We want to build a four-axis delta pick-and-place robot, complete with its gripper, for contract packers who fill pouches. They run their own lines and pay for their own repairs, so their fitters must be able to change worn parts and drives with hand tools while the robot hangs in its cell. Sealed pouches lie flat on a belt, about 130 by 180 mm and up to 1 kg. The robot picks them from above and lays them down at any heading within 3 mm. I want 100 cycles a minute over the usual 25-305-25 mm path, half a turn included. Some customers will fit their own tools, so plan for 10 kg on the tool flange, gripper included, at slower moves.

It must cover a circle 1100 mm across, from 50 mm below the picking height to 200 mm above it. The cell frame exists: its underside is 1259 mm above the picking height, with three pairs of M12 clearance holes at 120 degrees, 38 mm apart, the middle of each pair 224 mm from the centre. The tool face is ISO 9409-1-31.5-4-M5. The cabinet has 230 V drives for 3.1 kW of motors in all, plus 24 V, and there is air at 6 bar. The fitters' lift takes 75 kg. Cells get sprayed down, so the electrics need IP55. After an emergency stop the arms must hold the full load, and someone must be able to move them by hand.

Plan on 200 robots a year. We're a small machine builder with our own machining and assembly, and the usual suppliers around us: foundries, forges, sheet metal, moulders, extruders, spring makers, printing, plating and painting.

# The design

**Reach sets the links**

I put the shoulders 266 mm under the frame. The gripper's lips end up 173 mm below the platform's balls, so picking happens with the platform about 820 mm under the shoulders, and the stroke runs from 620 to 870 mm.

The forearm length comes from the ball joints. At the rim of the circle a rod leans sideways by asin(550/L). With 850 mm that is 40°; with 700 mm it would be 52°, and an 8 mm neck on a 16 mm ball meets the rim of its cup at about 47°. So the forearm is 850 mm.

The upper arm is settled by the far low corner. With shoulders 155 mm from the centre and balls 57 mm from the tool axis, that corner is 1085 mm from the opposite shoulder. A 300 mm arm would have to swing past plumb, to −93°; a 380 mm arm stops at −83°. The highest position is +37°, so I give the shoulders −92° to +40°.

**What the shoulders must hold**

The heaviest case is 10 kg at the flange, 1.8 kg of platform and about 0.7 kg of rods. Over one arm's side of the circle, that arm's rods carry up to 1.1 times the whole weight: 12.5 × 9.81 × 1.1 × 0.38 = 51 N m, and about 3 N m more for the arm itself.

A 1 kW servo gives 3.2 N m. Through 16 to 1 that is 51 N m before losses, which is too little. Through 25 to 1 it is 80, or 75 after losses, with 220 at peak and 720°/s. The reducer is rated 160 N m, and its own taper rollers carry the arm. A 3.2 N m spring brake on the servo holds 80 N m at the shoulder. Three such servos and 100 W for the tool use up the cabinet's 3.1 kW.

At 100 cycles a minute each way takes 0.3 s for 355 mm, so the peak acceleration is 4 × 0.355/0.09 = 16 m/s². Platform, rods, gripper and pouch weigh 4.3 kg; lifted that hard over one arm they need 4.3 × 25.6 × 1.1 × 0.38 = 46 N m, plus what arm and rotor take.

**Turning the tool**

A telescopic shaft from the base would stretch from about 680 to 1080 mm and run through two universal joints at up to 39°. It keeps a motor off the platform, but gives the packer sliding and swivelling parts to replace. A geared 100 W servo on the platform weighs 0.8 kg and costs each shoulder at most 9 N m at full rate. I take the servo.

Half a turn in 0.3 s needs 140 rad/s². Pouch and gripper have about 0.006 kg m², so that is 0.8 N m against 3 rated, with a top speed of 1200°/s against 1800.

The spindle runs in a matched pair of 20 × 32 × 7 angular contact bearings, so most of the tool's tilting load stays off the reducer. A slit ring clamps the spindle on the reducer's shaft for about 20 N m, against 9 at peak.

**Holding a pouch**

Fingers need gaps between pouches; suction needs only the top face. Eight 30 mm cups cover 108 × 150 mm. At 24 N each they hold 192 N, and a 1 kg pouch needs 26 N at the hardest lift, and 9.8 + 16/0.2 = 90 N to keep from sliding sideways on wet film, at a friction of 0.2. Each cup has its own ejector, so a wrinkle under one doesn't empty the rest. The ejectors weigh 0.85 kg, so they hang on the frame and not on the platform. The price is long hoses, which evacuate more slowly.

**Joints that a fitter can renew**

Each rod pair sits on four ball studs in open half cups, pulled together by a spring near each end. Closed rod ends would hold more, but have to be unscrewed for every change. Here a fitter unhooks the pair's two springs, lifts off the rod and drives the worn cup out with a punch. In a crash the rods let go. To keep a 10 kg tool from falling then, a short wire tether must tie each rod end to its arm or to the platform before release; its strength has to be worked out, and a rod change takes two more clips.

The studs are hardened 420 steel and the cups acetal, which runs dry. The spring has 8 coils of 3 mm wire and is stretched from 52 to 62 mm: at 26 N/mm that is 260 N.

The rods are carbon tube, 16 × 12 × 774 mm and 106 g each; aluminium of that size would weigh 184 g. Sockets are turned and milled from 6061, and glued over 30 mm of tube. I estimate that the worst rod pulls 460 N with 10 kg at 1 g, which puts 460/(π × 16 × 30) = 0.3 MPa on the bond.

**Castings, and what is cut from stock**

The base must hold three reducer bores true to each other, and it gets sprayed. A welded box of 5 mm steel weighs 39 kg/m² of wall and has seams to clean; a 10 mm aluminium wall weighs 27. At 200 a year a sand casting in A356 suits it, with 7 mm walls in the pods. The drives lie in three pods on hollow necks, through which their cables run. Pod covers and upper arms are sand cast too, with draft, and machined only at their seats and holes.

Platform, motor adapters and wrist housing are machined from 6061 bar, since moulds or dies make no sense at one to three per robot. Lid and plates are laser-cut 5052. The wrist cover is printed in PA12. Only the small acetal bushes on the spring stirrups, 24 per robot, earn a mould.

**Cables, and keeping water out**

Foam gaskets 3 mm thick are squeezed to 2 while the parts seat metal on metal. That also earths the lid and the pod covers; the two plates have earth leads. Lip seals close the shoulders and the wrist. Motor and encoder cables enter through one plate at the back of the drum. The belly plate carries the wrist cable's socket, three brake release buttons and the cell that keeps the encoders' counts, changed from below. The wrist cable follows the rear arm and one rod. The hoses follow the left rods in slack loops, which limit this gripper to half a turn each way.

**Assembly and service**

Seals and dowels go into the base first, then each servo, adapter and reducer as one unit from the pod's open end, then plates, wiring, covers and lid. Each arm gets its rods and upper spring on the bench and is bolted on with six M8 screws. The rods' lower ends spread to take the finished wrist, and the lower springs close them.

To change a drive, the fitter takes off the arm and the pod cover and draws out the whole unit, because no hole in the pod leads to the input clamp. An 8 mm pin through the plumb arm into the pod then resets its zero.

**Check against the brief**

- Reach, 1100 mm across and 250 mm high: met as drawn, with 40° at the balls; the upper springs clear the arms to about 43°. At the rim that leaves 30 × cos 40° − 9 − 13 = 1 mm to a raw sand casting, which can stray by more, so the elbow has to be made slimmer or machined there.
- 10 kg: the shoulder drives hold it at rest, 54 N m against 75; moving it is to be tested. The open cups and the small tool motor limit it to slow moves. The socket's 2.5 mm wall round the cup is the part to fatigue test.
- 100 cycles a minute with 1 kg and half a turn: the torques are there, 46 N m plus arm and rotor against 220 at peak; to be tested, above all how fast the hoses evacuate, since any wait for the vacuum comes out of the 0.3 s and asks for harder moves.
- Any heading: met, ±180°.
- 3 mm placing: to be tested. Arm flex is my worry: I estimate 2.7 mm at the cups with 10 kg at the rim and 1 g, and about half of that with a pouch at full rate. The reducers' backlash comes on top, 0.11 mm at the elbow per arc minute, and their order has to limit it.
- Holding after a stop: met, 80 N m against 54. The release buttons need the cabinet's 24 V, and a released arm must be supported. So that it sinks instead of falling, every robot is to come with three contactors for the cabinet, one to each arm drive, whose resting contacts short the motor windings whenever the torque is off. That makes the arms stiffer to push, so the sinking speed and the push by hand are both to be tested.
- Mass: met, about 64 kg against 75.
- Frame, tool face and cabinet: met, with 266 + 820 + 173 = 1259 mm of height, M12 pairs 38 mm apart at 224 mm, the ISO face as asked, and 3.1 kW. For the ejectors the fitters drill and tap two M6 holes in the frame, 120 mm apart, with the bracket as their template; in the cabinet they wire in the three contactors. The buyer has yet to agree to both.
- IP55: to be tested, also for the ejector block, which hangs in the spray with its valves and has to be ordered to that rating.
- Repair in the cell: met for cups, springs, rods and drives. Springs need a spring puller. The lid lies 9 mm under the frame, so the drum can be opened from above in the cell only if the frame is open there, which we must ask the buyer.

Two needs are missed, and a trade-off remains. The rods' tethers, without which a crash can drop a 10 kg tool, need their wire, clips and anchors worked out for the jerk of the catch. The shoulders have no hard stops, so their limits rest on the controller. Before any robot is built, each needs a stop at both ends of its travel, worked out for an arm at full speed; the upper one has little room, as at +40° the elbow's balls are centred only 22 mm under the frame. The reducer has to be ordered with six M8 threads in its flange, which is not the ISO pattern. The model still lacks the rod tethers, the shoulders' hard stops and the three contactors.

design.py (build123d, millimetres) builds the pieces and their assembly, and ends with product, the parts list, where each made piece names the folder of its shop programs. Its other words: bodies: what moves as one, the first standing still; joins: how the copies of a body hold; joints: a tree, each at 0 in the pose drawn; loops: pins that close a linkage; couples: gears, screws, belts and cables; springs: their two ends; cables: drawn only; order: each copy with the way it comes from, and how far; show: about six seconds of the product at work; stands: false if it is held, hung or bolted down; mounted: what a wall, door or bench holds; yearly: how many are made in a year; spec: the ratings, loads, sizes and flows of such a product; drives: what moves each axis; tools: tool points with their payload; tolerances: datums, sizes and fits that matter, by piece. Part 1 of 3:

FILE: design.py
"""Four-axis delta pick-and-place robot with a servo on the platform and an eight-cup vacuum gripper."""
import functools
import math

from build123d import *


# ---- Skeleton. An arm's frame has x outward, y along the shoulder axis toward its pod, z up.
AZIMUTHS = (330, 210, 90)  # right, left and rear arm
SHOULDER_R, SHOULDER_Z = 155, 797
UPPER_ARM, FOREARM, PLATFORM_R, BALL_SPAN = 380, 850, 57, 95
SHOULDER_RANGE = (-92, 40)  # from level, up positive; at work the controller keeps the platform in a cylinder 1100 across, from 620 to 870 under the shoulders
PLATFORM_AT = (-111, -366, -624)  # from the middle of the shoulders
PICK_Z, LIFT_Z = -820, -660  # the platform's height where it picks, and where it carries; the shoulders hang 993 over the work, which leaves 200 of lift
TOOL_TURN = 6

# ---- Threads and cap screws: pitch, clearance hole, head diameter, key
PITCH = {3: 0.5, 4: 0.7, 5: 0.8, 6: 1, 8: 1.25, 10: 1.5, 12: 1.75}
CLEAR = {3: 3.4, 4: 4.5, 5: 5.5, 6: 6.6, 8: 9, 10: 11, 12: 13.5}
HEAD = {3: 5.5, 4: 7, 5: 8.5, 6: 10, 8: 13}
KEY = {3: 2.5, 4: 3, 5: 4, 6: 5, 8: 6}
LEAD_IN, EDGE_BREAK = 0.5, 0.4
DOWEL_SEAT = 4.98  # reamed undersize, so that a 5 mm dowel stays in
GASKET_T, GASKET_GAP, GASKET_PLAY = 3, 2, 0.5  # closed-cell foam, squeezed by a third where the parts seat metal on metal

# ---- Base; z = 0 on the shoulder axes
DRUM_R, RIM_Z, DECK_Z, BELLY_R, BELLY_Z = 244, 166, 250, 74, 60
RIM_ROUND, DECK_ROUND, NECK_BLEND, POD_BLEND, DRUM_DRAFT = 6, 34, 20, 12, 2
BASE_WALL, POD_WALL = 10, 7
SCOOP_X, SCOOP_Z = 206, 183  # the flat behind each lug
LUG_X, LUG_R, LUG_ROOT, LUG_Z0, LUG_Z1 = 221, 33, (182, 88), 201, 266
LUG_FOOT, LUG_BLEND = 46, 45  # half its width at the flat, and the radius on which its flanks run into that
STUD_X, STUD_Y, STUD_L, STUD_END = 224, 19, 110, 19.5
POD_W, POD_TOP, POD_BOTTOM, POD_CORNER, POD_EDGE = 136, 92, -96, 62, 8
POD_FACE, POD_SEAM, POD_FRONT_WALL = 23, 175, 13
NECK_OUTER_Y, NECK_BACK = 84, (142, 160)
CALIBRATION_R, CALIBRATION_D, CALIBRATION_OFFSET, CALIBRATION_ANGLE = 70, 8, 5, -90  # a pin goes through the arm into the pod when the arm hangs plumb
SEAT_Y, ENTRY = 44, (0.6, 1.5)
HATCH_D, HATCH_REBATE, HATCH_LAND, HATCH_Z, HATCH_PCD, HATCH_SCREWS = 300, 320, 350, 253, 334, 8
BELLY_HOLE, BELLY_REBATE, BELLY_LAND, BELLY_FACE, BELLY_PCD, BELLY_SCREWS = 110, 122, 142, 57, 132, 6
PORT_AZIMUTH, PORT_X, PORT_Y, PORT_Z = 30, 250, 22, 208  # at the back
PORT_PAD, PORT_CORNER, PORT_WINDOW, PORT_REBATE = (172, 74), 8, (146, 40, 5), (158, 52, 11)
PORT_SCREWS = [(x, y) for x in (-76, -26, 26, 76) for y in (-31, 31)]
FLOOR_Z, EARTH_R, EARTH_AZIMUTHS = 75, 66, (30, 90, 210)  # earth screws in the floor, for the supply, the connector plate and the belly plate
BASE_THREAD, SEAT_THREAD, PIN_DEPTH = 10, 11, 7  # depths

# ---- Pod cover
COVER_END, COVER_TAPER, COVER_ROUND = 330, 5.5, 38
COVER_WALL, SCALLOP_WALL, COVER_EAR, COVER_PAD = 4.5, 4, 11, 7  # a pad round each screw seats on the base
COVER_SCREWS = [(x, z) for x in (-62, 62) for z in (25, -21)] + [(0, POD_TOP - 6), (0, POD_BOTTOM + 6)]
SCALLOP_D, EAR_D = 9, 11

# ---- Upper arm
HUB_D, ARM_HALF, ARM_DRAFT, FIELD_DRAFT, ARM_BLEND = 76, 20, 2, 6, 3
ARM_WEB = 20  # it carries the twist of the forearm, and its pull to the side
HUB_RECESS, HUB_FLOOR, HUB_DIMPLE, HUB_PCD = 66, 4, 34, 50
ARM_BACK = [(20, 27, 0), (330, 53, 100), (386, 9, 0)]  # corners of the side view, each with its radius
ARM_BELLY = [(373, -8, 0), (322, 17, 50), (200, -8, 400), (62, -15, 60), (17, -33, 0)]
ARM_BOSSES, ARM_BOSS_D = [(54, 7), (212, 21)], 15
ARM_FIELDS = [[(40, -13, 9), (66, -7, 50), (228, 3, 6), (228, 19, 6), (247, 29, 4.5), (247, 40, 4.5), (40, 20, 9)],  # sunk into both sides, with a rib between them
              [(222, 3, 4.5), (323, 24, 45), (356, 8, 5), (356, 25, 5), (330, 41, 40), (294, 44, 15)]]
ARM_PAD = (176, 190, 1.5)  # a low pad across the belly: its two ends, and how far it stands out
ELBOW_D, STUD_SEAT = 24, 31
ARM_TIE_AT = 26  # a tie holds the cable under the rear arm, that far along its straight belly
HUB_DOWEL_HOLE, DIMPLE_DEPTH = (5.98, 6), 4  # the dowel is pressed into the arm, down to the hole's floor

# ---- Ball joints and forearms
BALL_D, BALL_PLAY, STUD_NECK, STUD_FLATS, STUD_COLLAR, STUD_THREAD = 16, 0.06, 8, 11, (13, 3.5), 14  # the ball lies inside its socket
BALL_CROWN, STUD_BLEND, STUD_RELIEF, STUD_RELIEF_ROUND = 7.6, 1.6, 3.1, 1  # the ball is faced off where it doesn't bear
SOCKET_HEAD, SOCKET_D, SOCKET_L, SOCKET_FLAT, SOCKET_RUN_OUT = 24, 19, 68, 14, 16
SOCKET_LIP = 2  # socket and cup run straight on past the ball's equator, so that the rod's force bears well inside the rim
CUP_D, CUP_GRIP = 19, 0.08  # the cup is that much over its seat; pressing closes it as far, so its bore is as much over size
CUP_POINT, CUP_PIP, CUP_EDGE, EJECT_D = (5, 140), (4.6, 11.5), 0.3, 5  # a pip stands in a hole of the socket's crown, where a punch drives a worn cup out
TUBE_D, TUBE_BORE, TUBE_START, BOND_GAP, END_GAP = 16, 12, 38, 0.1, 0.5
PIN_Z, PIN_D, PIN_END, PIN_L = 30, 5, 4, 30  # ground in the middle, its ends turned down and knurled for the bushes
BUSH_HEAD, BUSH_BARREL, BUSH_STEP, BUSH_L = 10, 8, 3, 7.5
STIRRUP_T, STIRRUP_W, STIRRUP_GAP, STIRRUP_REACH, STIRRUP_EYE, STIRRUP_BEND = 2, 13, 20, 21.5, 8.3, 8  # hard strip, bent on four thicknesses
SPRING_D, SPRING_WIRE = 18, 3
SPRING_COILS, SPRING_FREE = 8, 52  # 26 N/mm and 10 of stretch: with no initial tension it pulls the cups onto their balls with 260 N
STIRRUP_WAIST, STIRRUP_NOTCH, HOOK_REACH = 9, 3.2, 16.5  # the spring's hooks lie round the waists
SPRING_L = BALL_SPAN - 2 * HOOK_REACH

# ---- Shoulder drive along y, all: reducer of size 90 with flange output, servo of the 80 mm frame
OUTPUT_Y, OUTPUT_D, SEAL_D, SEAL_W = 14, 63, 80, 8
SEAL_Y, SEAL_STOP, SEAL_LEAD = 33.5, 76, 1  # the seal goes in from behind over a 30 degree lead-in, and stops on a rim
REDUCER_D, REDUCER_NOSE, REDUCER_FLANGE, REDUCER_FLANGE_T, REDUCER_PCD, REDUCER_END = 90, 34, 118, 8, 109, 108
REDUCER_RATIO, CLAMP_D = 25, 40
REDUCER_SLOT, OUTPUT_DOWEL_HOLE = (6, 5.05), (6.05, 7)  # both dowels slide into the reducer; its flange has a radial slot, so that the pilot alone centres it
ADAPTER_W, ADAPTER_T, ADAPTER_BORE, ADAPTER_PILOT, ADAPTER_PCD, ADAPTER_CORNER = 90, 26, 46, 56, 72, 18
SERVO_W, SERVO_PILOT, SERVO_PCD, SERVO_SHAFT, SERVO_FLANGE_T = 80, 70, 90, (19, 35), 8
SERVO_STATOR, SERVO_BRAKE, SERVO_ENCODER = 98, 138, 168  # where each part ends, from the servo's face
SERVO_Y = REDUCER_END + ADAPTER_T

# ---- Platform and wrist; z = 0 on the balls
PLATFORM_T, CROSS_BAR, CROSS_BAR_ROUND, SPOKE_W, PLATFORM_HUB, PLATFORM_BLEND = 18, 18, 8, 34, 74, 5.5
COLLAR_D, COLLAR_Z, FOOT_Z, WELL_D, WELL_Z, SPIGOT_D, WRIST_THREAD = 64, 26, -13, 56.5, -8, 40, 7.5
HOUSING_D, HOUSING_CONE, NECK_D, NECK_Z = 58, (-23, -30), 38, -56
BEARING, BEARING_SEAT, BEARING_EDGE = (20, 32, 7), -50, 0.3  # a matched pair, back to back and ring on ring, so that its maker's grinding alone sets the preload
SPINDLE_SHOULDER, HOUSING_SHOULDER = 23.5, 28.5  # each shoulder touches one ring
LOCK_RING, LOCK_EDGE, LOCK_RELIEF, LOCK_SLOT = (34, 1, 5), 0.7, (34.3, 2), (3, 1.5)  # M34 x 1; it clamps the outer rings on the housing's shoulder
SPINDLE_PITCH, SPINDLE_RELIEF, SPINDLE_NUT, NUT_Z = 1, (18.5, 2), (32, 6), -30.5  # M20 x 1 for the lock nut KM4 of DIN 981
SPINDLE_TOP, SPINDLE_NOSE, SPINDLE_BORE, SLIT = -15, (16, 9), (13, 20), 1.5  # the slit nose is clamped on the reducer's shaft
RING_D, RING_SCREW_X, RING_SEAT, RING_SPOT = 33, -11, 4.5, 7.4  # the clamp ring and the seat of its M4 screw
PLUG_D, PLUG_SPOT, PLUG_Y, PLUG_THREAD, KEY_WAY_DEPTH = 6, 8, 24.5, 8, 16  # a set screw, flush with a spot face, shuts the key's way to that screw
WRIST_SEAL = (25, 33, 4)
FLANGE_D, FLANGE_Z, FLANGE_T, FLANGE_PCD, FLANGE_RECESS = 40, -64, 7, 31.5, 20  # ISO 9409-1-31.5-4-M5
WRIST_RATIO, WRIST_GEAR, WRIST_PILOT, WRIST_PCD, WRIST_FLANGE_T, WRIST_SHAFT_L = 10, 42, (35, 5.5), 50, 5, 26  # the output face of a size 42 reducer
WRIST_SERVO_Z, WRIST_SERVO_W, WRIST_SERVO_L = 31, 40, 66
POWER_PLUG, ENCODER_PLUG = (22.5, -9, 23), (15, -15, 50)  # on that servo
CAP_D, CAP_TOP_D, CAP_Z, CAP_WALL, CAP_SCREW_Z = 69.5, 63, 101, 2.5, 18
CAP_PLAY, O_RING, O_RING_Z, O_RING_GROOVE = 0.2, (61, 2), 13, (61.3, 2.7)  # squeezed by 22 %
GLAND_AZIMUTH, GLAND_R, GLAND_Z, GLAND_BOSS = 30, 42, -2, 24  # on the far side, between two arms and under the sweep of their rods
GLAND_D, GLAND_PITCH, GLAND_THREAD, GLAND_WAY = 16, 1.5, 10.5, 15.5

# ---- Gripper
STEM_D, STEM_FLANGE_T, STEM_FOOT, STEM_Z, STEM_PCD, STEM_SPIGOT, STEM_NOTCH = 22, 6, (38, 8), -123, 29, 12, 9
STEM_PILOT = FLANGE_RECESS - 0.02
CARRIER, BAR_T, BAR_W, BAR_TAB, BAR_SCREWS = (60, 40, 6), 10, 22, (20, 28), (25, 8)
CUP_X, CUP_PITCH, CUP_COUNT = 39, 40, 4
CUP_STEM_HEX, CUP_STEM_COLLAR, CUP_STEM_TOP, NIPPLE = 14, 4, 16, (8, 10, 9)
BELLOWS_D, BELLOWS_L, LIP_D, LIP_L = 23, 23, 30, 7
HOSE_D = 6

# ---- Plates and electrics, all
LID_T, PLATE_T, BELLY_PLATE_D, SEAL_WASHER_T = 4, 3, 143, 0.5
POWER_SOCKET_X, ENCODER_SOCKET_X = 24, -54
POWER_CUT_OUT, POWER_FIXING, POWER_FLANGE, POWER_BODY = (65, 35), (83, 32), (93, 43, 4), (73, 43, 29)  # the bulkhead housing of a heavy-duty connector, size 10B
POWER_INSERT, POWER_TAIL, POWER_LEDGE, POWER_PIN, POWER_PITCH = (51, 33), 6, 21, 2.5, (9, 7)  # its insert with 18 pins in four rows
SOCKET_THREAD, SOCKET_TAIL = 20, 15  # the panel thread of the round sockets
BUTTON_R, STANDOFF_R, STANDOFF_L, BOARD_D, BOARD_T = 30, 43, 50, 100, 1.6
CELL, CELL_R, CELL_AZIMUTH, CELL_DEPTH = (14.3, 50.3), 36, 150, 36  # an AA cell, changed from below while the robot hangs
STUD_HOLE, PORT_STUD, BELLY_STUD = 5, (-31, -13), (0, 24)  # a press-in earth stud in each plate, whose inner face is bare of powder
EARTH_WASHER_T, TERMINAL_T = 0.6, 0.8

# ---- Vacuum ejectors behind the left arm, hung from the frame that carries the base
EJECTOR_AT, EJECTOR_BLOCK, EJECTOR_PITCH, EJECTOR_SCREWS = (-375, 25, 157), (184, 30, 66), 22, (76, 40)
BRACKET_T, BRACKET_FLANGE, BRACKET_LOW, BRACKET_BOLTS = 4, 36, 185, (60, 21)

UP, DOWN = (Align.CENTER, Align.CENTER, Align.MIN), (Align.CENTER, Align.CENTER, Align.MAX)


def polar(r, angle):
    return (r * math.cos(math.radians(angle)), r * math.sin(math.radians(angle)))


def ring_of(diameter, count, start=0):
    return [polar(diameter / 2, start + 360 * k / count) for k in range(count)]


def outline(corners, plane=Plane.XY):
    """A closed outline through (x, y) or (x, y, corner radius)."""
    with BuildSketch() as sketch:
        Polygon(*[c[:2] for c in corners], align=None)
        for c in corners:
            if len(c) > 2 and c[2]:
                fillet(sketch.vertices().sort_by_distance((c[0], c[1], 0))[0], c[2])
    return plane * sketch.sketch


def lathe_outline(corners):
    """Half a section of a round piece, as (radius, z)."""
    return outline(corners, Plane.XZ)


def hole(d, depth):
    Cylinder(d / 2, depth, align=DOWN, mode=Mode.SUBTRACT)


def tap_drill(size, depth):
    """Diameter and depth of the hole under a blind thread."""
    return round(size - PITCH[size], 1), depth + 3 * PITCH[size]


def tapped(size, depth):
    hole(size, depth)
    hole(*tap_drill(size, depth))


def lead_in(d, size=LEAD_IN):
    Cone(d / 2, d / 2 + size, size, align=DOWN, mode=Mode.SUBTRACT)


def sleeve(outer, inner, length):
    with BuildPart() as ring:
        Cylinder(outer / 2, length, align=UP)
        Cylinder(inner / 2, length, align=UP, mode=Mode.SUBTRACT)
    return ring.part


def along_y(y, x=0, z=0, way=1):
    """A place on a face across y, whose z axis leaves the face toward way."""
    return Plane((x, y, z), x_dir=(1, 0, 0), z_dir=(0, way, 0)).location


def edges_at(part, test):
    return [e for e in part.edges() if test(e.position_at(0.5))]


def faces_on(part, place, reach):
    """The flat faces that lie in a place's plane, near its origin."""
    plane = Plane(place)
    near = [(f, plane.to_local_coords(f.center())) for f in part.faces() if f.is_planar and abs(f.normal_at().dot(plane.z_dir)) > 0.999]
    return [f for f, c in near if abs(c.Z) < 0.01 and c.length < reach]


# ================================================================ Base

POD_FRAMES = [Rot(0, 0, az) * Pos(SHOULDER_R, 0, 0) for az in AZIMUTHS]
PORT_FRAME = Rot(0, 0, PORT_AZIMUTH) * Plane((PORT_X, PORT_Y, PORT_Z), x_dir=(0, 1, 0), z_dir=(1, 0, 0)).location
BELLY_FRAME = Pos(0, 0, BELLY_FACE) * Rot(180, 0, 0)
EARTH_FRAMES = [Rot(0, 0, az) * Pos(EARTH_R, 0, FLOOR_Z) * Rot(0, 0, 90) for az in EARTH_AZIMUTHS]
POD_CALIBRATION = along_y(POD_FACE, *polar(CALIBRATION_R, CALIBRATION_ANGLE + CALIBRATION_OFFSET), -1)
BOWL_SLOPE = (RIM_Z - BELLY_Z) / (DRUM_R - BELLY_R)
HATCH_HOLES = ring_of(HATCH_PCD, HATCH_SCREWS, 22.5)
BELLY_HOLES = ring_of(BELLY_PCD, BELLY_SCREWS)
REDUCER_SCREWS = ring_of(REDUCER_PCD, 8, 22.5)
REDUCER_DOWEL = (0, -REDUCER_PCD / 2)
OPEN_FACES = [(Pos(0, 0, LUG_Z1), 300), (Pos(0, 0, HATCH_Z), 300), (PORT_FRAME, 10)]  # lugs, land and pad: cut faces whose edges a hand meets


def pod_section(y, wall=0.0):
    """The outline of pod and cover across the shoulder axis, facing +y."""
    with BuildSketch(Plane(along_y(y))) as section:
        with Locations((0, -(POD_TOP + POD_BOTTOM) / 2)):
            RectangleRounded(POD_W - 2 * wall, POD_TOP - POD_BOTTOM - 2 * wall, POD_CORNER - wall)
    return section.sketch


def neck_plan(front, wall=0.0, narrower=0.0):
    """The neck's section where it starts, inside the pod."""
    side, back_x, back_y = POD_W / 2 - wall - narrower, NECK_BACK[0] - SHOULDER_R - 0.4 * wall, NECK_BACK[1] - wall
    outer_y = NECK_OUTER_Y - 0.4 * wall + narrower * (NECK_BACK[1] - NECK_OUTER_Y) / (POD_W / 2 - back_x)
    return outline([(-side, front), (side, front), (side, outer_y, 30 - wall), (back_x, back_y, 45 - wall), (-side, back_y, 25 - wall)], Plane.XY.offset(10))


def pod_blend():
    """The blend from the neck's back into the top of the pod, which runs out at the pod's flat sides."""
    front = POD_FACE + NECK_BLEND
    with BuildPart() as blend:
        extrude(pod_section(front), amount=POD_SEAM - front - 1)
        extrude(neck_plan(front, narrower=1), amount=POD_TOP + POD_BLEND - 5, dir=(0, 0, 1))
        fillet([e for e in blend.edges(Select.NEW) if e.position_at(0.5).Y > front + 1], POD_BLEND)
    return blend.part


def pod_body(wall=0.0):
    """A pod with the neck that rises from it into the bowl; with a wall, the room inside."""
    front, top = POD_FACE + (POD_FRONT_WALL if wall else 0), RIM_Z + (2 if wall else 30)
    with BuildPart() as pod:
        extrude(pod_section(front, wall), amount=POD_SEAM - front + bool(wall))
        extrude(neck_plan(front, wall), amount=top - 10, dir=(0, 0, 1))
        face_edges = edges_at(pod, lambda p: abs(p.Y - front) < 0.01 and p.Z < top - 1)
        if wall:
            chamfer(face_edges, 3)
        else:
            fillet(face_edges, POD_EDGE)
    return pod.part


def drum_outline(wall=0.0):
    lift, r = wall * math.hypot(1, BOWL_SLOPE), DRUM_R - wall
    return [(r, RIM_Z - wall * BOWL_SLOPE + lift), (r - DRUM_DRAFT, DECK_Z - wall, DECK_ROUND - wall), (0, DECK_Z - wall)]


def scoop(wall=0.0):
    """The flat that opens the drum's side under a lug."""
    x, z = SCOOP_X - wall, SCOOP_Z - wall
    side = [(x, z, 12 + wall), (DRUM_R + 10, RIM_Z + 2 - wall), (DRUM_R + 10, LUG_Z1), (x - DRUM_DRAFT, LUG_Z1)]
    with BuildPart() as cut:
        extrude(outline(side, Plane.XZ), amount=DRUM_R, both=True)
    return cut.part


def lug_plan(z):
    flat = SCOOP_X - DRUM_DRAFT
    half = [(*LUG_ROOT, 8), (flat, LUG_ROOT[1], 5), (flat, LUG_FOOT, LUG_BLEND), (LUG_X + LUG_R, LUG_R * 0.74, LUG_R - 2)]
    return outline([(x, -y, r) for x, y, r in half] + half[::-1], Plane.XY.offset(z))


@functools.cache
def base_skin():
    """The outside of the casting: drum, bowl, three pods on their necks, three lugs, and the pads for the plates."""
    wide = DRUM_R + 60
    with BuildPart() as skin:
        revolve(lathe_outline([(0, BELLY_Z - BELLY_R * BOWL_SLOPE), (wide, RIM_Z + 60 * BOWL_SLOPE), (wide, DECK_Z), (0, DECK_Z)]), Axis.Z)
        with Locations(*POD_FRAMES):
            add(pod_body())
        on_bowl = lambda p: BELLY_Z + 1 < p.Z < RIM_Z + 20 and abs(BELLY_Z + BOWL_SLOPE * (math.hypot(p.X, p.Y) - BELLY_R) - p.Z) < 0.01
        fillet([e for e in edges_at(skin, on_bowl) if e.geom_type != GeomType.LINE], NECK_BLEND)
        pods_room = [(0, BELLY_Z), (BELLY_LAND / 2 + 2, BELLY_Z), (BELLY_LAND / 2 + 2, POD_BOTTOM - 10), (2 * DRUM_R, POD_BOTTOM - 10), (2 * DRUM_R, POD_TOP + 10), (DRUM_R, POD_TOP + 10)]
        revolve(lathe_outline(pods_room + drum_outline()), Axis.Z, mode=Mode.INTERSECT)
        fillet(edges_at(skin, lambda p: abs(math.hypot(p.X, p.Y) - DRUM_R) < 0.01 and POD_TOP + 20 < p.Z < RIM_Z + 1), RIM_ROUND)
        with Locations(*POD_FRAMES):
            add(pod_blend())
        with PolarLocations(0, 3, AZIMUTHS[0]):
            add(scoop(), mode=Mode.SUBTRACT)
        for az in AZIMUTHS:
            extrude(Rot(0, 0, az) * lug_plan(LUG_Z0), amount=LUG_Z1 - LUG_Z0, taper=1)
        with Locations((0, 0, HATCH_Z)):
            Cylinder(HATCH_LAND / 2, 10, align=DOWN)
        with Locations((0, 0, BELLY_FACE)):
            Cylinder(BELLY_LAND / 2, 10, align=UP)
        with BuildSketch(Plane(PORT_FRAME)):
            RectangleRounded(*PORT_PAD, PORT_CORNER)
        extrude(amount=-60)
    return skin.part


@functools.cache
def base_room():
    """The hollow of the casting, less the bosses and seats that stand in it."""
    lift = BASE_WALL * math.hypot(1, BOWL_SLOPE)
    knee = BELLY_R + (FLOOR_Z - BELLY_Z - lift) / BOWL_SLOPE
    rim, shoulder, _ = drum_outline(BASE_WALL)
    bead = HATCH_Z - 18
    with BuildPart() as room:
        revolve(lathe_outline([(0, BELLY_FACE - 1), (BELLY_HOLE / 2, BELLY_FACE - 1), (BELLY_HOLE / 2, FLOOR_Z), (knee, FLOOR_Z), rim, shoulder,
                               (HATCH_LAND / 2 + 12, shoulder[1]), (HATCH_LAND / 2 - 2, bead), (HATCH_D / 2, bead), (HATCH_D / 2, HATCH_Z + 1), (0, HATCH_Z + 1)]), Axis.Z)
        with Locations(*POD_FRAMES):
            add(pod_body(POD_WALL))
        with PolarLocations(0, 3, AZIMUTHS[0]):
            add(scoop(BASE_WALL), mode=Mode.SUBTRACT)
        with BuildSketch(Plane(PORT_FRAME).offset(1)):
            RectangleRounded(*PORT_WINDOW)
        extrude(amount=-55)
        for frame in POD_FRAMES:
            with Locations(frame * along_y(SEAT_Y)):
                Cylinder(POD_W / 2 - POD_WALL + 2, SEAT_Y - POD_FACE, align=DOWN, mode=Mode.SUBTRACT)
            with Locations(*[frame * along_y(POD_SEAM + 2, x, z) for x, z in COVER_SCREWS]):
                Cylinder(EAR_D / 2, 20, align=DOWN, mode=Mode.SUBTRACT)
    return room.part


def make_base():
    with BuildPart() as base:
        add(base_skin())
        add(base_room(), mode=Mode.SUBTRACT)
        chamfer([e for place, reach in OPEN_FACES for face in faces_on(base, place, reach) for e in face.outer_wire().edges()], EDGE_BREAK)
        with Locations(*[frame * along_y(SEAT_Y) for frame in POD_FRAMES]):
            hole(REDUCER_D, SEAT_Y - SEAL_Y)  # H7, the reducer's pilot
            hole(REDUCER_D + ENTRY[0], ENTRY[1])  # a wider step leads the pilot in
            with Locations((0, 0, SEAL_Y - SEAT_Y)):
                hole(SEAL_D, SEAL_W)  # H8, the lip seal
                hole(SEAL_STOP, SEAL_Y - POD_FACE + 1)
                Cone(SEAL_D / 2, SEAL_D / 2 + SEAL_LEAD * math.tan(math.radians(30)), SEAL_LEAD, align=DOWN, mode=Mode.SUBTRACT)
            with Locations(*REDUCER_SCREWS):
                tapped(5, SEAT_THREAD)
            with Locations(REDUCER_DOWEL):
                hole(DOWEL_SEAT, PIN_DEPTH)
        with Locations(*[frame * along_y(POD_SEAM, x, z) for frame in POD_FRAMES for x, z in COVER_SCREWS]):
            tapped(4, BASE_THREAD)
        with Locations(*[frame * POD_CALIBRATION for frame in POD_FRAMES]):
            hole(CALIBRATION_D, PIN_DEPTH)
        with Locations(*[Rot(0, 0, az) * Pos(STUD_X, y, LUG_Z1) for az in AZIMUTHS for y in (-STUD_Y, STUD_Y)]):
            hole(CLEAR[12], LUG_Z1 - LUG_Z0 + 1)
        with Locations((0, 0, HATCH_Z)):  # each gasket lies in a rebate inside its ring of screws
            hole(HATCH_REBATE, GASKET_GAP)
            with Locations(*HATCH_HOLES):
                tapped(5, BASE_THREAD)
        with Locations(BELLY_FRAME):
            hole(BELLY_REBATE, GASKET_GAP)
            with Locations(*BELLY_HOLES):
                tapped(5, BASE_THREAD)
        with BuildSketch(Plane(PORT_FRAME)):
            RectangleRounded(*PORT_REBATE)
        extrude(amount=-GASKET_GAP, mode=Mode.SUBTRACT)
        with Locations(*[PORT_FRAME * Pos(p) for p in PORT_SCREWS], *EARTH_FRAMES):
            tapped(5, BASE_THREAD)
    return base.part


# ================================================================ Pod cover, built in its pod's frame

COVER_Y = POD_SEAM + GASKET_GAP


def cover_body(wall=0.0):
    with BuildPart() as body:
        extrude(pod_section(COVER_Y, wall), amount=COVER_END - COVER_Y - wall, taper=COVER_TAPER)
        fillet(body.faces().sort_by(Axis.Y)[-1].edges(), COVER_ROUND - wall)
    return body.part


def scallop_outline(x, z, y, d):
    """A groove's section at a cover screw, open toward the outside."""
    out = (0 if x > 0 else 180) if x else (270 if z > 0 else 90)
    with BuildSketch(Plane(along_y(y, x, z))) as groove:
        with Locations(polar(10, out)):
            SlotCenterToCenter(20, d, rotation=out)
    return groove.sketch


@functools.cache
def cover_room():
    with BuildPart() as room:
        add(cover_body(COVER_WALL))
        for x, z in COVER_SCREWS:  # the wall follows each scallop inward
            extrude(scallop_outline(x, z, COVER_Y - 1, SCALLOP_D + 2 * SCALLOP_WALL), amount=COVER_END - COVER_Y, taper=-1, mode=Mode.SUBTRACT)
    return room.part


def cover_skin():
    with BuildPart() as cover:
        add(cover_body())
        for x, z in COVER_SCREWS:
            extrude(scallop_outline(x, z, COVER_Y + COVER_EAR, SCALLOP_D), amount=COVER_END - COVER_Y, taper=-1, mode=Mode.SUBTRACT)
    return cover.part


def make_pod_cover():
    with BuildPart() as cover:
        add(cover_skin())
        add(cover_room(), mode=Mode.SUBTRACT)
        with Locations(*[along_y(COVER_Y + COVER_EAR, x, z) for x, z in COVER_SCREWS]):
            Cylinder(COVER_PAD / 2, COVER_EAR + GASKET_GAP, align=DOWN)
            hole(CLEAR[4], COVER_EAR + GASKET_GAP)
    return cover.part


# ================================================================ Upper arm

HUB_SCREWS = ring_of(HUB_PCD, 6)  # six, so the reducer is ordered with its flange tapped to this pattern and not to ISO 9409
HUB_DOWEL = polar(HUB_PCD / 2, 30)
ARM_CALIBRATION = polar(CALIBRATION_R, CALIBRATION_OFFSET)
BELLY_START, BELLY_END = (Vector(x, 0, z) for x, z, _ in (ARM_BELLY[3], ARM_BELLY[2]))
BACK_START, BACK_END = (Vector(x, 0, z) for x, z, _ in ARM_BACK[:2])
ARM_TIE = Plane(BELLY_START, x_dir=(0, 1, 0), z_dir=BELLY_END - BELLY_START).location * Pos(0, 0, ARM_TIE_AT)  # z along the belly, y into the arm


def arm_side():
    """The arm's side view."""
    with BuildSketch() as side:
        add(outline(ARM_BELLY[::-1] + ARM_BACK[::-1]))
        Circle(HUB_D / 2)
        fillet([v for v in side.vertices() if v.Y > 0 and abs(math.hypot(v.X, v.Y) - HUB_D / 2) < 0.01], 12)
    return side.sketch


def arm_pad():
    """The pad's side view; its ends are ramps that start inside the flange."""
    start, end, high = ARM_PAD
    z0, z1 = (BELLY_START.Z + (x - BELLY_START.X) * (BELLY_END - BELLY_START).Z / (BELLY_END - BELLY_START).X for x in (start, end))
    return outline([(start - 8, z0 + 3), (start, z0 - high, 5), (end, z1 - high + 0.5, 5), (end + 8, z1 + 4.5)])


@functools.cache
def arm_casting():
    """The arm before its hub and holes are cut: two drafted halves that meet at y = 0."""
    depth = ARM_HALF - ARM_WEB / 2
    with BuildPart() as half:
        extrude(Plane.XZ * arm_side(), amount=ARM_HALF, taper=ARM_DRAFT)
        extrude(Plane.XZ * arm_pad(), amount=ARM_HALF, taper=ARM_DRAFT)
        for field in ARM_FIELDS:
            extrude(outline(field, Plane.XZ.offset(ARM_HALF)), amount=-depth, taper=FIELD_DRAFT, mode=Mode.SUBTRACT)
        fillet(edges_at(half, lambda p: abs(p.Y + ARM_WEB / 2) < 0.01), ARM_BLEND)
        with Locations(*[along_y(0, x, z, -1) for x, z in ARM_BOSSES]):
            Cone(ARM_BOSS_D / 2 + 0.6, ARM_BOSS_D / 2, ARM_HALF - 4, align=UP)
        with Locations(along_y(0, UPPER_ARM, 0, -1)):
            Cone(ELBOW_D / 2 + 1, ELBOW_D / 2, STUD_SEAT, align=UP)
    with BuildPart() as arm:
        add(half.part)
        mirror(about=Plane.XZ)
    return arm.part


def make_upper_arm():
    with BuildPart() as arm:
        add(arm_casting())
        chamfer(edges_at(arm, lambda p: abs(abs(p.Y) - STUD_SEAT) < 0.01), EDGE_BREAK)
        with Locations(along_y(-ARM_HALF, way=-1)):
            hole(HUB_RECESS, ARM_HALF + HUB_FLOOR)
            lead_in(HUB_RECESS, EDGE_BREAK)
            hole(HUB_DIMPLE, ARM_HALF + HUB_FLOOR + DIMPLE_DEPTH)
            with Locations((0, 0, -ARM_HALF - HUB_FLOOR)):
                lead_in(HUB_DIMPLE, EDGE_BREAK)
            with Locations(*HUB_SCREWS):
                hole(CLEAR[8], 2 * ARM_HALF)
            with Locations(*ARM_BOSSES):
                hole(6, 2 * ARM_HALF)  # M6, for cable clips
            with Locations(ARM_CALIBRATION):
                hole(CALIBRATION_D, 2 * ARM_HALF)
        with Locations(along_y(ARM_HALF)):
            hole(OUTPUT_D, ARM_HALF - OUTPUT_Y)  # H7, on the reducer's output flange
            lead_in(OUTPUT_D)
            with Locations((*HUB_DOWEL, OUTPUT_Y - ARM_HALF)):
                hole(*HUB_DOWEL_HOLE)
                lead_in(HUB_DOWEL_HOLE[0], EDGE_BREAK)
        with Locations(*[along_y(way * STUD_SEAT, UPPER_ARM, 0, way) for way in (-1, 1)]):
            tapped(8, STUD_THREAD + 3)
    return arm.part


# ================================================================ Plates, gaskets and the brake board

BUTTONS = ring_of(2 * BUTTON_R, 3, 30)
STANDOFFS = ring_of(2 * STANDOFF_R, 3, 60)
CELL_AT = polar(CELL_R, -CELL_AZIMUTH)
BOARD_HOLES = [(x, -y) for x, y in STANDOFFS]
BRAKE_PLUGS, BUTTON_PLUGS = ([polar(36, az + off) for az in AZIMUTHS] for off in (14, -20))
CELL_PLUGS = [(-11, -33), (10, -33)]  # from the cell, and to the encoders
BOARD_Z = BELLY_FACE + STANDOFF_L
PANEL_HOLE, SOCKET_HOLE, POWER_STUD_HOLE = 16.2, 20.3, 4
POWER_STUDS = [(x * POWER_FIXING[0] / 2, y * POWER_FIXING[1] / 2) for x in (-1, 1) for y in (-1, 1)]  # pressed in flush from behind, so that no nut stands in the window


def make_lid():
    with BuildPart() as lid:
        with BuildSketch():
            Circle(HATCH_LAND / 2)
            with Locations(*HATCH_HOLES):
                Circle(CLEAR[5] / 2, mode=Mode.SUBTRACT)
        extrude(amount=LID_T)
        chamfer(lid.edges().filter_by(GeomType.CIRCLE).sort_by(SortBy.RADIUS)[-2:], EDGE_BREAK)
    return lid.part


def make_lid_gasket():
    return sleeve(HATCH_REBATE - 2 * GASKET_PLAY, HATCH_D + 2 * GASKET_PLAY, GASKET_T)


def make_belly_plate():
    with BuildPart() as plate:
        with BuildSketch():
            Circle(BELLY_PLATE_D / 2)
            with Locations((0, 0), CELL_AT):
                Circle(SOCKET_HOLE / 2, mode=Mode.SUBTRACT)
            with Locations(BELLY_STUD):
                Circle(STUD_HOLE / 2, mode=Mode.SUBTRACT)
            with Locations(*BELLY_HOLES):
                Circle(CLEAR[5] / 2, mode=Mode.SUBTRACT)
            with Locations(*BUTTONS):
                Circle(PANEL_HOLE / 2, mode=Mode.SUBTRACT)
            with Locations(*STANDOFFS):
                Circle(CLEAR[3] / 2, mode=Mode.SUBTRACT)
        extrude(amount=PLATE_T)
    return plate.part


def make_belly_gasket():
    return sleeve(BELLY_REBATE - 2 * GASKET_PLAY, BELLY_HOLE + 2 * GASKET_PLAY, GASKET_T)


def make_connector_plate():
    with BuildPart() as plate:
        with BuildSketch():
            RectangleRounded(*PORT_PAD, PORT_CORNER)
            with Locations(*PORT_SCREWS):
                Circle(CLEAR[5] / 2, mode=Mode.SUBTRACT)
            with Locations((POWER_SOCKET_X, 0)):
                RectangleRounded(*POWER_CUT_OUT, 2, mode=Mode.SUBTRACT)
                with Locations(*POWER_STUDS):
                    Circle(POWER_STUD_HOLE / 2, mode=Mode.SUBTRACT)
            with Locations(PORT_STUD):
                Circle(STUD_HOLE / 2, mode=Mode.SUBTRACT)
            with Locations((ENCODER_SOCKET_X, 0)):
                Circle(SOCKET_HOLE / 2, mode=Mode.SUBTRACT)
        extrude(amount=PLATE_T)
    return plate.part


def make_connector_gasket():
    with BuildPart() as gasket:
        with BuildSketch():
            RectangleRounded(PORT_REBATE[0] - 2 * GASKET_PLAY, PORT_REBATE[1] - 2 * GASKET_PLAY, PORT_REBATE[2] - GASKET_PLAY)
            RectangleRounded(PORT_WINDOW[0] + 2 * GASKET_PLAY, PORT_WINDOW[1] + 2 * GASKET_PLAY, PORT_WINDOW[2] + GASKET_PLAY, mode=Mode.SUBTRACT)
        extrude(amount=GASKET_T)
    return gasket.part


def make_cover_gasket():
    with BuildPart() as gasket:
        with BuildSketch():
            add(Plane(along_y(0)).to_local_coords(pod_section(0)))
            add(Plane(along_y(0)).to_local_coords(pod_section(0, POD_WALL)), mode=Mode.SUBTRACT)
            with Locations(*[(x, -z) for x, z in COVER_SCREWS]):
                Circle(EAR_D / 2 + 1.5)
                Circle(COVER_PAD / 2 + 0.1, mode=Mode.SUBTRACT)
            add(Plane(along_y(0)).to_local_coords(pod_section(0)), mode=Mode.INTERSECT)
        extrude(amount=GASKET_T)
    return gasket.part


def make_brake_board():
    with BuildPart() as board:
        with BuildSketch():
            Circle(BOARD_D / 2)
            with Locations(*BOARD_HOLES):
                Circle(1.6, mode=Mode.SUBTRACT)
        extrude(amount=BOARD_T)
    return board.part


EJECTOR_HOLES = [(EJECTOR_AT[0] + way * EJECTOR_SCREWS[0], EJECTOR_AT[2] + EJECTOR_SCREWS[1]) for way in (-1, 1)]
BRACKET_Y = EJECTOR_AT[1] + EJECTOR_BLOCK[1] / 2
BRACKET_SCREWS = [(EJECTOR_AT[0] + way * BRACKET_BOLTS[0], BRACKET_Y + BRACKET_BOLTS[1]) for way in (-1, 1)]


def make_ejector_bracket():
    """An angle whose flange lies level with the lugs, against the frame; its web carries the ejectors."""
    t, y, z = BRACKET_T, BRACKET_Y, LUG_Z1
    with BuildPart() as bracket:
        section = [(y, BRACKET_LOW), (y + t, BRACKET_LOW), (y + t, z - t, t), (y + BRACKET_FLANGE, z - t), (y + BRACKET_FLANGE, z), (y, z, 2 * t)]
        extrude(outline(section, Plane.YZ.offset(EJECTOR_AT[0])), amount=EJECTOR_BLOCK[0] / 2, both=True)
        with Locations(*[(*p, z) for p in BRACKET_SCREWS]):
            hole(CLEAR[6], t)
        with Locations(*[along_y(y + t, x, h) for x, h in EJECTOR_HOLES]):
            hole(CLEAR[5], t)
    return bracket.part


# ================================================================ Shoulder drive; z runs along the shoulder axis

ADAPTER_SCREWS = ring_of(ADAPTER_PCD, 4, 22.5)
SERVO_SCREWS = ring_of(SERVO_PCD, 4, 45)
ADAPTER_GRIP, ADAPTER_THREAD, PILOT_DEPTH, CLAMP_SCREW = 12, 14, 3.5, (14.5, 13)
CARRIER_END = 72  # where the output's planet carrier ends inside the reducer


def make_motor_adapter():
    with BuildPart() as adapter:
        with BuildSketch():
            RectangleRounded(ADAPTER_W, ADAPTER_W, ADAPTER_CORNER)
            Circle(ADAPTER_BORE / 2, mode=Mode.SUBTRACT)
        extrude(amount=ADAPTER_T)
        with Locations(Rot(180, 0, 0)):
            hole(ADAPTER_PILOT, PILOT_DEPTH)
            lead_in(ADAPTER_PILOT)
        with Locations((0, 0, ADAPTER_T)):
            hole(SERVO_PILOT, PILOT_DEPTH)  # H7, for a servo of the 80 mm frame
            lead_in(SERVO_PILOT)
            with Locations(*ADAPTER_SCREWS):
                hole(10, ADAPTER_T - ADAPTER_GRIP)
                hole(CLEAR[5], ADAPTER_T)
            with Locations(*SERVO_SCREWS):
                tapped(6, ADAPTER_THREAD)
        with Locations(along_y(ADAPTER_W / 2, *CLAMP_SCREW)):
            hole(10, ADAPTER_W / 2 - 6)  # for the screw of the input clamp
    return adapter.part


def make_reducer_housing():
    r, flange, back = REDUCER_D / 2 - 0.01, REDUCER_FLANGE / 2, SEAT_Y + REDUCER_FLANGE_T
    with BuildPart() as housing:
        revolve(lathe_outline([(OUTPUT_D / 2 + 0.03, REDUCER_NOSE), (r - 1, REDUCER_NOSE), (r, REDUCER_NOSE + 1), (r, SEAT_Y), (flange, SEAT_Y), (flange, back), (r, back),
                               (r, REDUCER_END), (ADAPTER_PILOT / 2 - 0.01, REDUCER_END), (ADAPTER_PILOT / 2 - 0.01, REDUCER_END + 3), (CLAMP_D / 2 + 1, REDUCER_END + 3),
                               (CLAMP_D / 2 + 1, 94), (7.53, 94), (7.53, CARRIER_END + 0.1), (OUTPUT_D / 2 + 0.03, CARRIER_END + 0.1)]), Axis.Z)
        with Locations((0, 0, back)):
            with Locations(*REDUCER_SCREWS):
                hole(CLEAR[5], REDUCER_FLANGE_T)
        with BuildSketch(Plane.XY.offset(back)):
            with Locations(REDUCER_DOWEL):
                SlotOverall(*REDUCER_SLOT, rotation=90)
        extrude(amount=-REDUCER_FLANGE_T, mode=Mode.SUBTRACT)
        with Locations(*[(*p, REDUCER_END) for p in ADAPTER_SCREWS]):
            hole(5, 11)
    return housing.part


def make_reducer_output():
    r = OUTPUT_D / 2 - 0.01
    with BuildPart() as output:
        revolve(lathe_outline([(15.75, OUTPUT_Y), (r - 1, OUTPUT_Y), (r, OUTPUT_Y + 1), (r, CARRIER_END), (0, CARRIER_END), (0, OUTPUT_Y + 6), (15.75, OUTPUT_Y + 6)]), Axis.Z)
        with Locations(*[Pos(*p, OUTPUT_Y) * Rot(180, 0, 0) for p in HUB_SCREWS]):
            hole(8, 14)
        with Locations(Pos(*HUB_DOWEL, OUTPUT_Y) * Rot(180, 0, 0)):
            hole(*OUTPUT_DOWEL_HOLE)
    return output.part


def make_reducer_input():
    """The sun shaft with its slit clamp hub."""
    end, x, z = SERVO_Y - 6, CLAMP_SCREW[0], REDUCER_END + CLAMP_SCREW[1]
    with BuildPart() as shaft:
        revolve(lathe_outline([(0, CARRIER_END + 0.2), (7.5, CARRIER_END + 0.2), (7.5, 94.1), (CLAMP_D / 2, 94.1), (CLAMP_D / 2, end), (SERVO_SHAFT[0] / 2, end), (SERVO_SHAFT[0] / 2, 98), (0, 98)]), Axis.Z)
        with Locations((CLAMP_D / 2, 0, end)):
            Box(CLAMP_D, 1.5, 22, align=DOWN, mode=Mode.SUBTRACT)
        with Locations(along_y(CLAMP_D / 2, x, z)):
            hole(9, CLAMP_D / 2 - 6)
            hole(CLEAR[5], CLAMP_D / 2)
            hole(5, CLAMP_D)
    return shaft.part


def servo_section(width, pcd, groove):
    """A square servo's body, with a groove at each corner for its screws."""
    with BuildSketch() as section:
        RectangleRounded(width, width, width / 10)
        with PolarLocations(pcd / 2 + 10, 4, 45):
            SlotCenterToCenter(20, groove, mode=Mode.SUBTRACT)
    return section.sketch


def make_arm_servo_stator():
    with BuildPart() as stator:
        with BuildSketch():
            RectangleRounded(SERVO_W, SERVO_W, 8)
            with Locations(*SERVO_SCREWS):
                Circle(CLEAR[6] / 2, mode=Mode.SUBTRACT)
        extrude(amount=SERVO_FLANGE_T)
        extrude(servo_section(SERVO_W, SERVO_PCD, 12), amount=SERVO_STATOR)
        Cylinder(SERVO_PILOT / 2 - 0.01, 3, align=DOWN)
        revolve(lathe_outline([(0, -3), (10.03, -3), (10.03, 17.9), (23, 17.9), (23, 84.1), (10.03, 84.1), (10.03, SERVO_STATOR), (0, SERVO_STATOR)]), Axis.Z, mode=Mode.SUBTRACT)
        with Locations((-7, -SERVO_W / 2 - 7, 80)):
            Box(16, 14, 26)  # keyed power socket with its plug
    return stator.part


def make_arm_servo_rotor():
    r, length = SERVO_SHAFT[0] / 2, SERVO_SHAFT[1]
    with BuildPart() as rotor:
        revolve(lathe_outline([(0, -length), (r - 1, -length), (r, 1 - length), (r, -3), (10, -3), (10, 18), (22.5, 18), (22.5, 84), (10, 84), (10, SERVO_BRAKE - 4),
                               (4.5, SERVO_BRAKE - 4), (4.5, SERVO_ENCODER - 12), (0, SERVO_ENCODER - 12)]), Axis.Z)
    return rotor.part


def make_arm_servo_brake():
    with BuildPart() as brake:
        extrude(Pos(0, 0, SERVO_STATOR) * servo_section(SERVO_W, SERVO_PCD, 12), amount=SERVO_BRAKE - SERVO_STATOR)
        chamfer(brake.faces().sort_by(Axis.Z)[0].edges(), 0.5)
        with Locations((0, 0, SERVO_BRAKE)):
            hole(20.5, SERVO_BRAKE - SERVO_STATOR)
        with Locations((8, -SERVO_W / 2 - 6, 118)):
            Box(13, 12, 20)  # keyed brake socket with its plug
    return brake.part


def make_arm_servo_encoder():
    with BuildPart() as encoder:
        with Locations((0, 0, SERVO_BRAKE)):
            Cylinder(33, SERVO_ENCODER - SERVO_BRAKE, align=UP)
        fillet(encoder.faces().sort_by(Axis.Z)[-1].edges(), 4)
        with Locations((0, 0, SERVO_ENCODER - 10)):
            hole(10, SERVO_ENCODER)
        with Locations((-8, -39, 153)):
            Box(13, 20, 18)  # keyed encoder socket with its plug
    return encoder.part


def make_shaft_seal():
    """As sold: its rubber case is 0.3 over the bore, and its lip 1 under the shaft."""
    r, out = OUTPUT_D / 2 - 0.5, SEAL_D / 2 + 0.15
    with BuildPart() as seal:
        revolve(lathe_outline([(r + 1.5, 0), (out - 0.5, 0), (out, 0.8), (out, SEAL_W - 0.8), (out - 0.5, SEAL_W), (out - 2.4, SEAL_W), (out - 2.4, 2.2), (r + 2.6, 2.2),
                               (r + 2.6, SEAL_W - 0.4), (r + 1.8, SEAL_W - 0.4), (r, SEAL_W - 2.2), (r + 1.5, 2.2)]), Axis.Z)
    return seal.part


# ================================================================ Ball joints and forearms

STUD_BALL = BALL_SPAN / 2 - STUD_SEAT
CUP_BORE = BALL_D + CUP_GRIP
CUP_POINT_Z = math.sqrt(CUP_BORE**2 - CUP_POINT[0] ** 2) / 2  # where the hollow ends in a drill's point


def ball_stud_section():
    """Half a section, as (radius, z); z = 0 on the collar's seat."""
    (collar, high), neck = STUD_COLLAR, STUD_NECK / 2
    with BuildSketch() as section:
        Polygon((0, -STUD_THREAD), (3.2, -STUD_THREAD), (4, 0.8 - STUD_THREAD), (4, -3.3), (STUD_RELIEF, -2.4), (STUD_RELIEF, 0), (collar / 2, 0), (collar / 2, high),
                (neck, high + 2.5), (neck, STUD_BALL), (0, STUD_BALL), align=None)
        with Locations((0, STUD_BALL)):
            Circle((BALL_D - BALL_PLAY) / 2)
        with Locations((0, STUD_BALL + BALL_CROWN)):
            Rectangle(BALL_D, 2 * STUD_BALL + STUD_THREAD, align=(Align.MIN, Align.MAX), mode=Mode.INTERSECT)
        fillet([v for v in section.vertices() if abs(v.X - neck) < 0.01], STUD_BLEND)
        fillet([v for v in section.vertices() if abs(v.X - STUD_RELIEF) < 0.01], STUD_RELIEF_ROUND)
    return section.sketch


def make_ball_stud():
    collar, high = STUD_COLLAR
    with BuildPart() as stud:
        revolve(Plane.XZ * ball_stud_section(), Axis.Z)
        with Locations((0, STUD_FLATS / 2 + 2, high), (0, -STUD_FLATS / 2 - 2, high)):
            Box(collar, 4, 2 * high, mode=Mode.SUBTRACT)  # spanner flats
    return stud.part


def socket_relief():
    """What is cut from the socket's inner side, seen along the pin: the mouth's flat and its run-out."""
    with BuildSketch(Plane.YZ) as relief:
        with Locations((-SOCKET_LIP - SOCKET_RUN_OUT, SOCKET_FLAT - 20)):
            SlotCenterToCenter(40, 2 * SOCKET_RUN_OUT, rotation=90)
    return relief.sketch


def cup_section(d):
    """Half a section of a half ball with its straight lip."""
    with BuildSketch() as section:
        with BuildLine():
            Polyline((0, d / 2), (0, -SOCKET_LIP), (d / 2, -SOCKET_LIP), (d / 2, 0))
            CenterArc((0, 0), d / 2, 0, 90)
        make_face()
    return section.sketch

def make_socket():
    """The ball's centre is the origin, the tube lies along z and the mouth faces -y."""
    r = SOCKET_D / 2
    with BuildPart() as socket:
        Sphere(SOCKET_HEAD / 2, rotation=(0, 0, -90))
        revolve(lathe_outline([(0, 0), (r, 0), (r, SOCKET_L - 0.5), (r - 0.5, SOCKET_L), (0, SOCKET_L)]), Axis.Z)
        with Locations((0, 0, SOCKET_L)):
            hole(TUBE_D + 2 * BOND_GAP, SOCKET_L - TUBE_START + END_GAP)
            lead_in(TUBE_D + 2 * BOND_GAP)
        extrude(socket_relief(), amount=SOCKET_HEAD, both=True, mode=Mode.SUBTRACT)
        revolve(cup_section(CUP_D), Axis.Y, mode=Mode.SUBTRACT)  # H7
        with Locations(along_y(SOCKET_HEAD / 2)):
            hole(EJECT_D, SOCKET_HEAD / 2)
        with Locations(Pos(r + 1, 0, PIN_Z) * Rot(0, 90, 0)):
            hole(DOWEL_SEAT, SOCKET_D + 2)
    return socket.part


def make_bearing_cup():
    """The ball's centre is the origin and the mouth faces -z."""
    point = CUP_POINT[0] / 2
    tip = CUP_POINT_Z + point / math.tan(math.radians(CUP_POINT[1] / 2))
    with BuildPart() as cup:
        with BuildSketch(Plane.XZ) as section:
            add(cup_section(CUP_D + CUP_GRIP))
            Rectangle(CUP_PIP[0] / 2, CUP_PIP[1], align=Align.MIN)
            add(cup_section(CUP_BORE), mode=Mode.SUBTRACT)
            Polygon((0, 0), (point, CUP_POINT_Z), (0, tip), align=None, mode=Mode.SUBTRACT)
            chamfer(section.vertices().sort_by_distance((CUP_BORE / 2, -SOCKET_LIP, 0))[0], CUP_EDGE)
        revolve(axis=Axis.Z)
    return cup.part


def make_carbon_tube():
    with BuildPart() as tube:
        Cylinder(TUBE_D / 2, FOREARM - 2 * TUBE_START, align=UP)
        Cylinder(TUBE_BORE / 2, FOREARM - 2 * TUBE_START, align=UP, mode=Mode.SUBTRACT)
    return tube.part


def make_cross_pin():
    """Its middle is pressed into the socket; the thinner ends pass the hole with their knurl unharmed."""
    r, end, middle, tip = PIN_D / 2, PIN_END / 2, SOCKET_D / 2, PIN_L / 2
    half = [(r, middle - 0.3), (r - 0.3, middle), (end, middle), (end, tip - 0.4), (end - 0.4, tip), (0, tip)]
    with BuildPart() as pin:
        revolve(lathe_outline([(x, -z) for x, z in half[::-1]] + half), Axis.Z)
    return pin.part


def make_stirrup_bush():
    """z = 0 against the socket."""
    bore, depth = PIN_END / 2 - 0.04, (PIN_L - SOCKET_D) / 2 + 0.3
    with BuildPart() as bush:
        revolve(lathe_outline([(bore, 0), (BUSH_BARREL / 2, 0), (BUSH_BARREL / 2, BUSH_STEP), (BUSH_HEAD / 2, BUSH_STEP), (BUSH_HEAD / 2, BUSH_L, 1), (0, BUSH_L), (0, depth), (bore, depth)]), Axis.Z)
    return bush.part


def make_stirrup():
    """It swings about x, and its bow lies toward -y."""
    t, r, x, y = STIRRUP_T, STIRRUP_BEND, STIRRUP_GAP / 2, -STIRRUP_REACH
    with BuildPart() as stirrup:
        extrude(outline([(x, 0), (x, y, r), (-x, y, r), (-x, 0), (-x - t, 0), (-x - t, y - t, r + t), (x + t, y - t, r + t), (x + t, 0)]), amount=STIRRUP_W / 2, both=True)
        for start in (x, -x - t):
            with BuildSketch(Plane.YZ.offset(start)):
                Circle(STIRRUP_W / 2)
            extrude(amount=t)
        Cylinder(STIRRUP_EYE / 2, 2 * STIRRUP_GAP, rotation=(0, 90, 0), mode=Mode.SUBTRACT)
        with BuildSketch(Plane(along_y(y))):
            with GridLocations(0, STIRRUP_WAIST + STIRRUP_W, 1, 2):
                SlotOverall(STIRRUP_W, STIRRUP_NOTCH, rotation=90)
        extrude(amount=-t, mode=Mode.SUBTRACT)
    return stirrup.part


def make_forearm_spring():
    with BuildPart() as spring:
        Cylinder(SPRING_D / 2, SPRING_L, align=UP)
        Cylinder(SPRING_D / 2 - SPRING_WIRE, SPRING_L, align=UP, mode=Mode.SUBTRACT)
        with BuildSketch(Plane.XZ):
            RectangleRounded(SPRING_D + 0.2, SPRING_L, SPRING_D / 2, align=(Align.CENTER, Align.MIN))
        extrude(amount=SPRING_D, both=True, mode=Mode.INTERSECT)
    return spring.part


# ================================================================ Platform and wrist

WRIST_TURN = GLAND_AZIMUTH + 45  # the servo's flats face the four screws, so that a key passes
WRIST_SCREWS = ring_of(WRIST_PCD, 4, WRIST_TURN)
FLANGE_SCREWS = ring_of(FLANGE_PCD, 4, 45)
FLANGE_DOWEL = (FLANGE_PCD / 2, 0)
BEARING_Z, BEARING_TOP = (BEARING_SEAT, BEARING_SEAT + BEARING[2]), BEARING_SEAT + 2 * BEARING[2]
SPACER_L, RELIEF_Z, SPIGOT = NUT_Z - BEARING_TOP, BEARING_TOP - 0.5, SPIGOT_D - 0.01  # the lock ring's thread runs out below the bearing's face, so that the ring bears on that alone
LOCK_THREAD_Z = (RELIEF_Z + LOCK_RELIEF[1], NUT_Z + 0.5)
NOSE_Z, WRIST_SEAL_Z = SPINDLE_TOP - SPINDLE_NOSE[1], NECK_Z + WRIST_SEAL[2]
RING_Z = (SPINDLE_TOP + NOSE_Z) / 2
CAP_SCREW_FRAMES = [Rot(0, 0, az) * Pos(CAP_D / 2 - 0.5, 0, CAP_SCREW_Z) * Rot(0, 90, 0) for az in AZIMUTHS]
GLAND_FRAME = Rot(0, 0, GLAND_AZIMUTH - 90) * along_y(GLAND_R, 0, GLAND_Z)
WRIST_KEY_WAY = along_y(PLUG_Y, RING_SCREW_X, RING_Z)
PLATFORM_STUDS = [Rot(0, 0, az) * along_y(way * STUD_SEAT, PLATFORM_R, 0, way) for az in AZIMUTHS for way in (-1, 1)]


def hub_plan(d):
    """A disc with the boss for the cable gland."""
    with BuildSketch() as plan:
        Circle(d / 2)
        Rectangle(GLAND_R, GLAND_BOSS, rotation=GLAND_AZIMUTH, align=(Align.MIN, Align.CENTER))
        fillet(plan.vertices().sort_by_distance((*polar(d / 2, GLAND_AZIMUTH), 0))[:2], PLATFORM_BLEND)
    return plan.sketch


def platform_plan():
    """A hub with three spokes, each ending in a cross bar."""
    with BuildSketch() as plan:
        Circle(PLATFORM_HUB / 2)
        with PolarLocations(PLATFORM_R, 3, AZIMUTHS[0]):
            Rectangle(CROSS_BAR, 2 * STUD_SEAT)
            Rectangle(PLATFORM_R, SPOKE_W, align=(Align.MAX, Align.CENTER))
        inner = math.hypot(PLATFORM_R - CROSS_BAR / 2, SPOKE_W / 2)
        fillet([v for v in plan.vertices() if math.hypot(v.X, v.Y) < inner + 0.1], PLATFORM_BLEND)
        add(hub_plan(PLATFORM_HUB))
    return plan.sketch


def make_platform():
    with BuildPart() as platform:
        extrude(platform_plan(), amount=PLATFORM_T / 2, both=True)
        rim = PLATFORM_R + CROSS_BAR / 2
        fillet(edges_at(platform, lambda p: abs(math.hypot(p.X, p.Y) - rim) < 0.01 and abs(p.Z) > 1), CROSS_BAR_ROUND)
        extrude(hub_plan(COLLAR_D), amount=FOOT_Z)
        Cylinder(COLLAR_D / 2, COLLAR_Z, align=UP)
        chamfer(platform.edges().sort_by(Axis.Z)[-1], LEAD_IN)
        with Locations((0, 0, O_RING_Z - O_RING_GROOVE[1] / 2)):
            add(sleeve(CAP_D, *O_RING_GROOVE), mode=Mode.SUBTRACT)
        with Locations((0, 0, COLLAR_Z)):
            hole(WELL_D, COLLAR_Z - WELL_Z)
            hole(SPIGOT_D, COLLAR_Z - FOOT_Z)  # H7, the wrist housing's spigot
            with Locations(*WRIST_SCREWS):
                hole(CLEAR[3], COLLAR_Z - FOOT_Z)
        with Locations(Pos(0, 0, FOOT_Z) * Rot(180, 0, 0)):
            lead_in(SPIGOT_D)
        with Locations(*PLATFORM_STUDS):
            tapped(8, STUD_THREAD + 3)
        with Locations(*CAP_SCREW_FRAMES):
            hole(3, 10)
        with Locations(GLAND_FRAME):
            hole(GLAND_D, GLAND_THREAD)
            hole(GLAND_D - GLAND_PITCH, GLAND_WAY)
    return platform.part
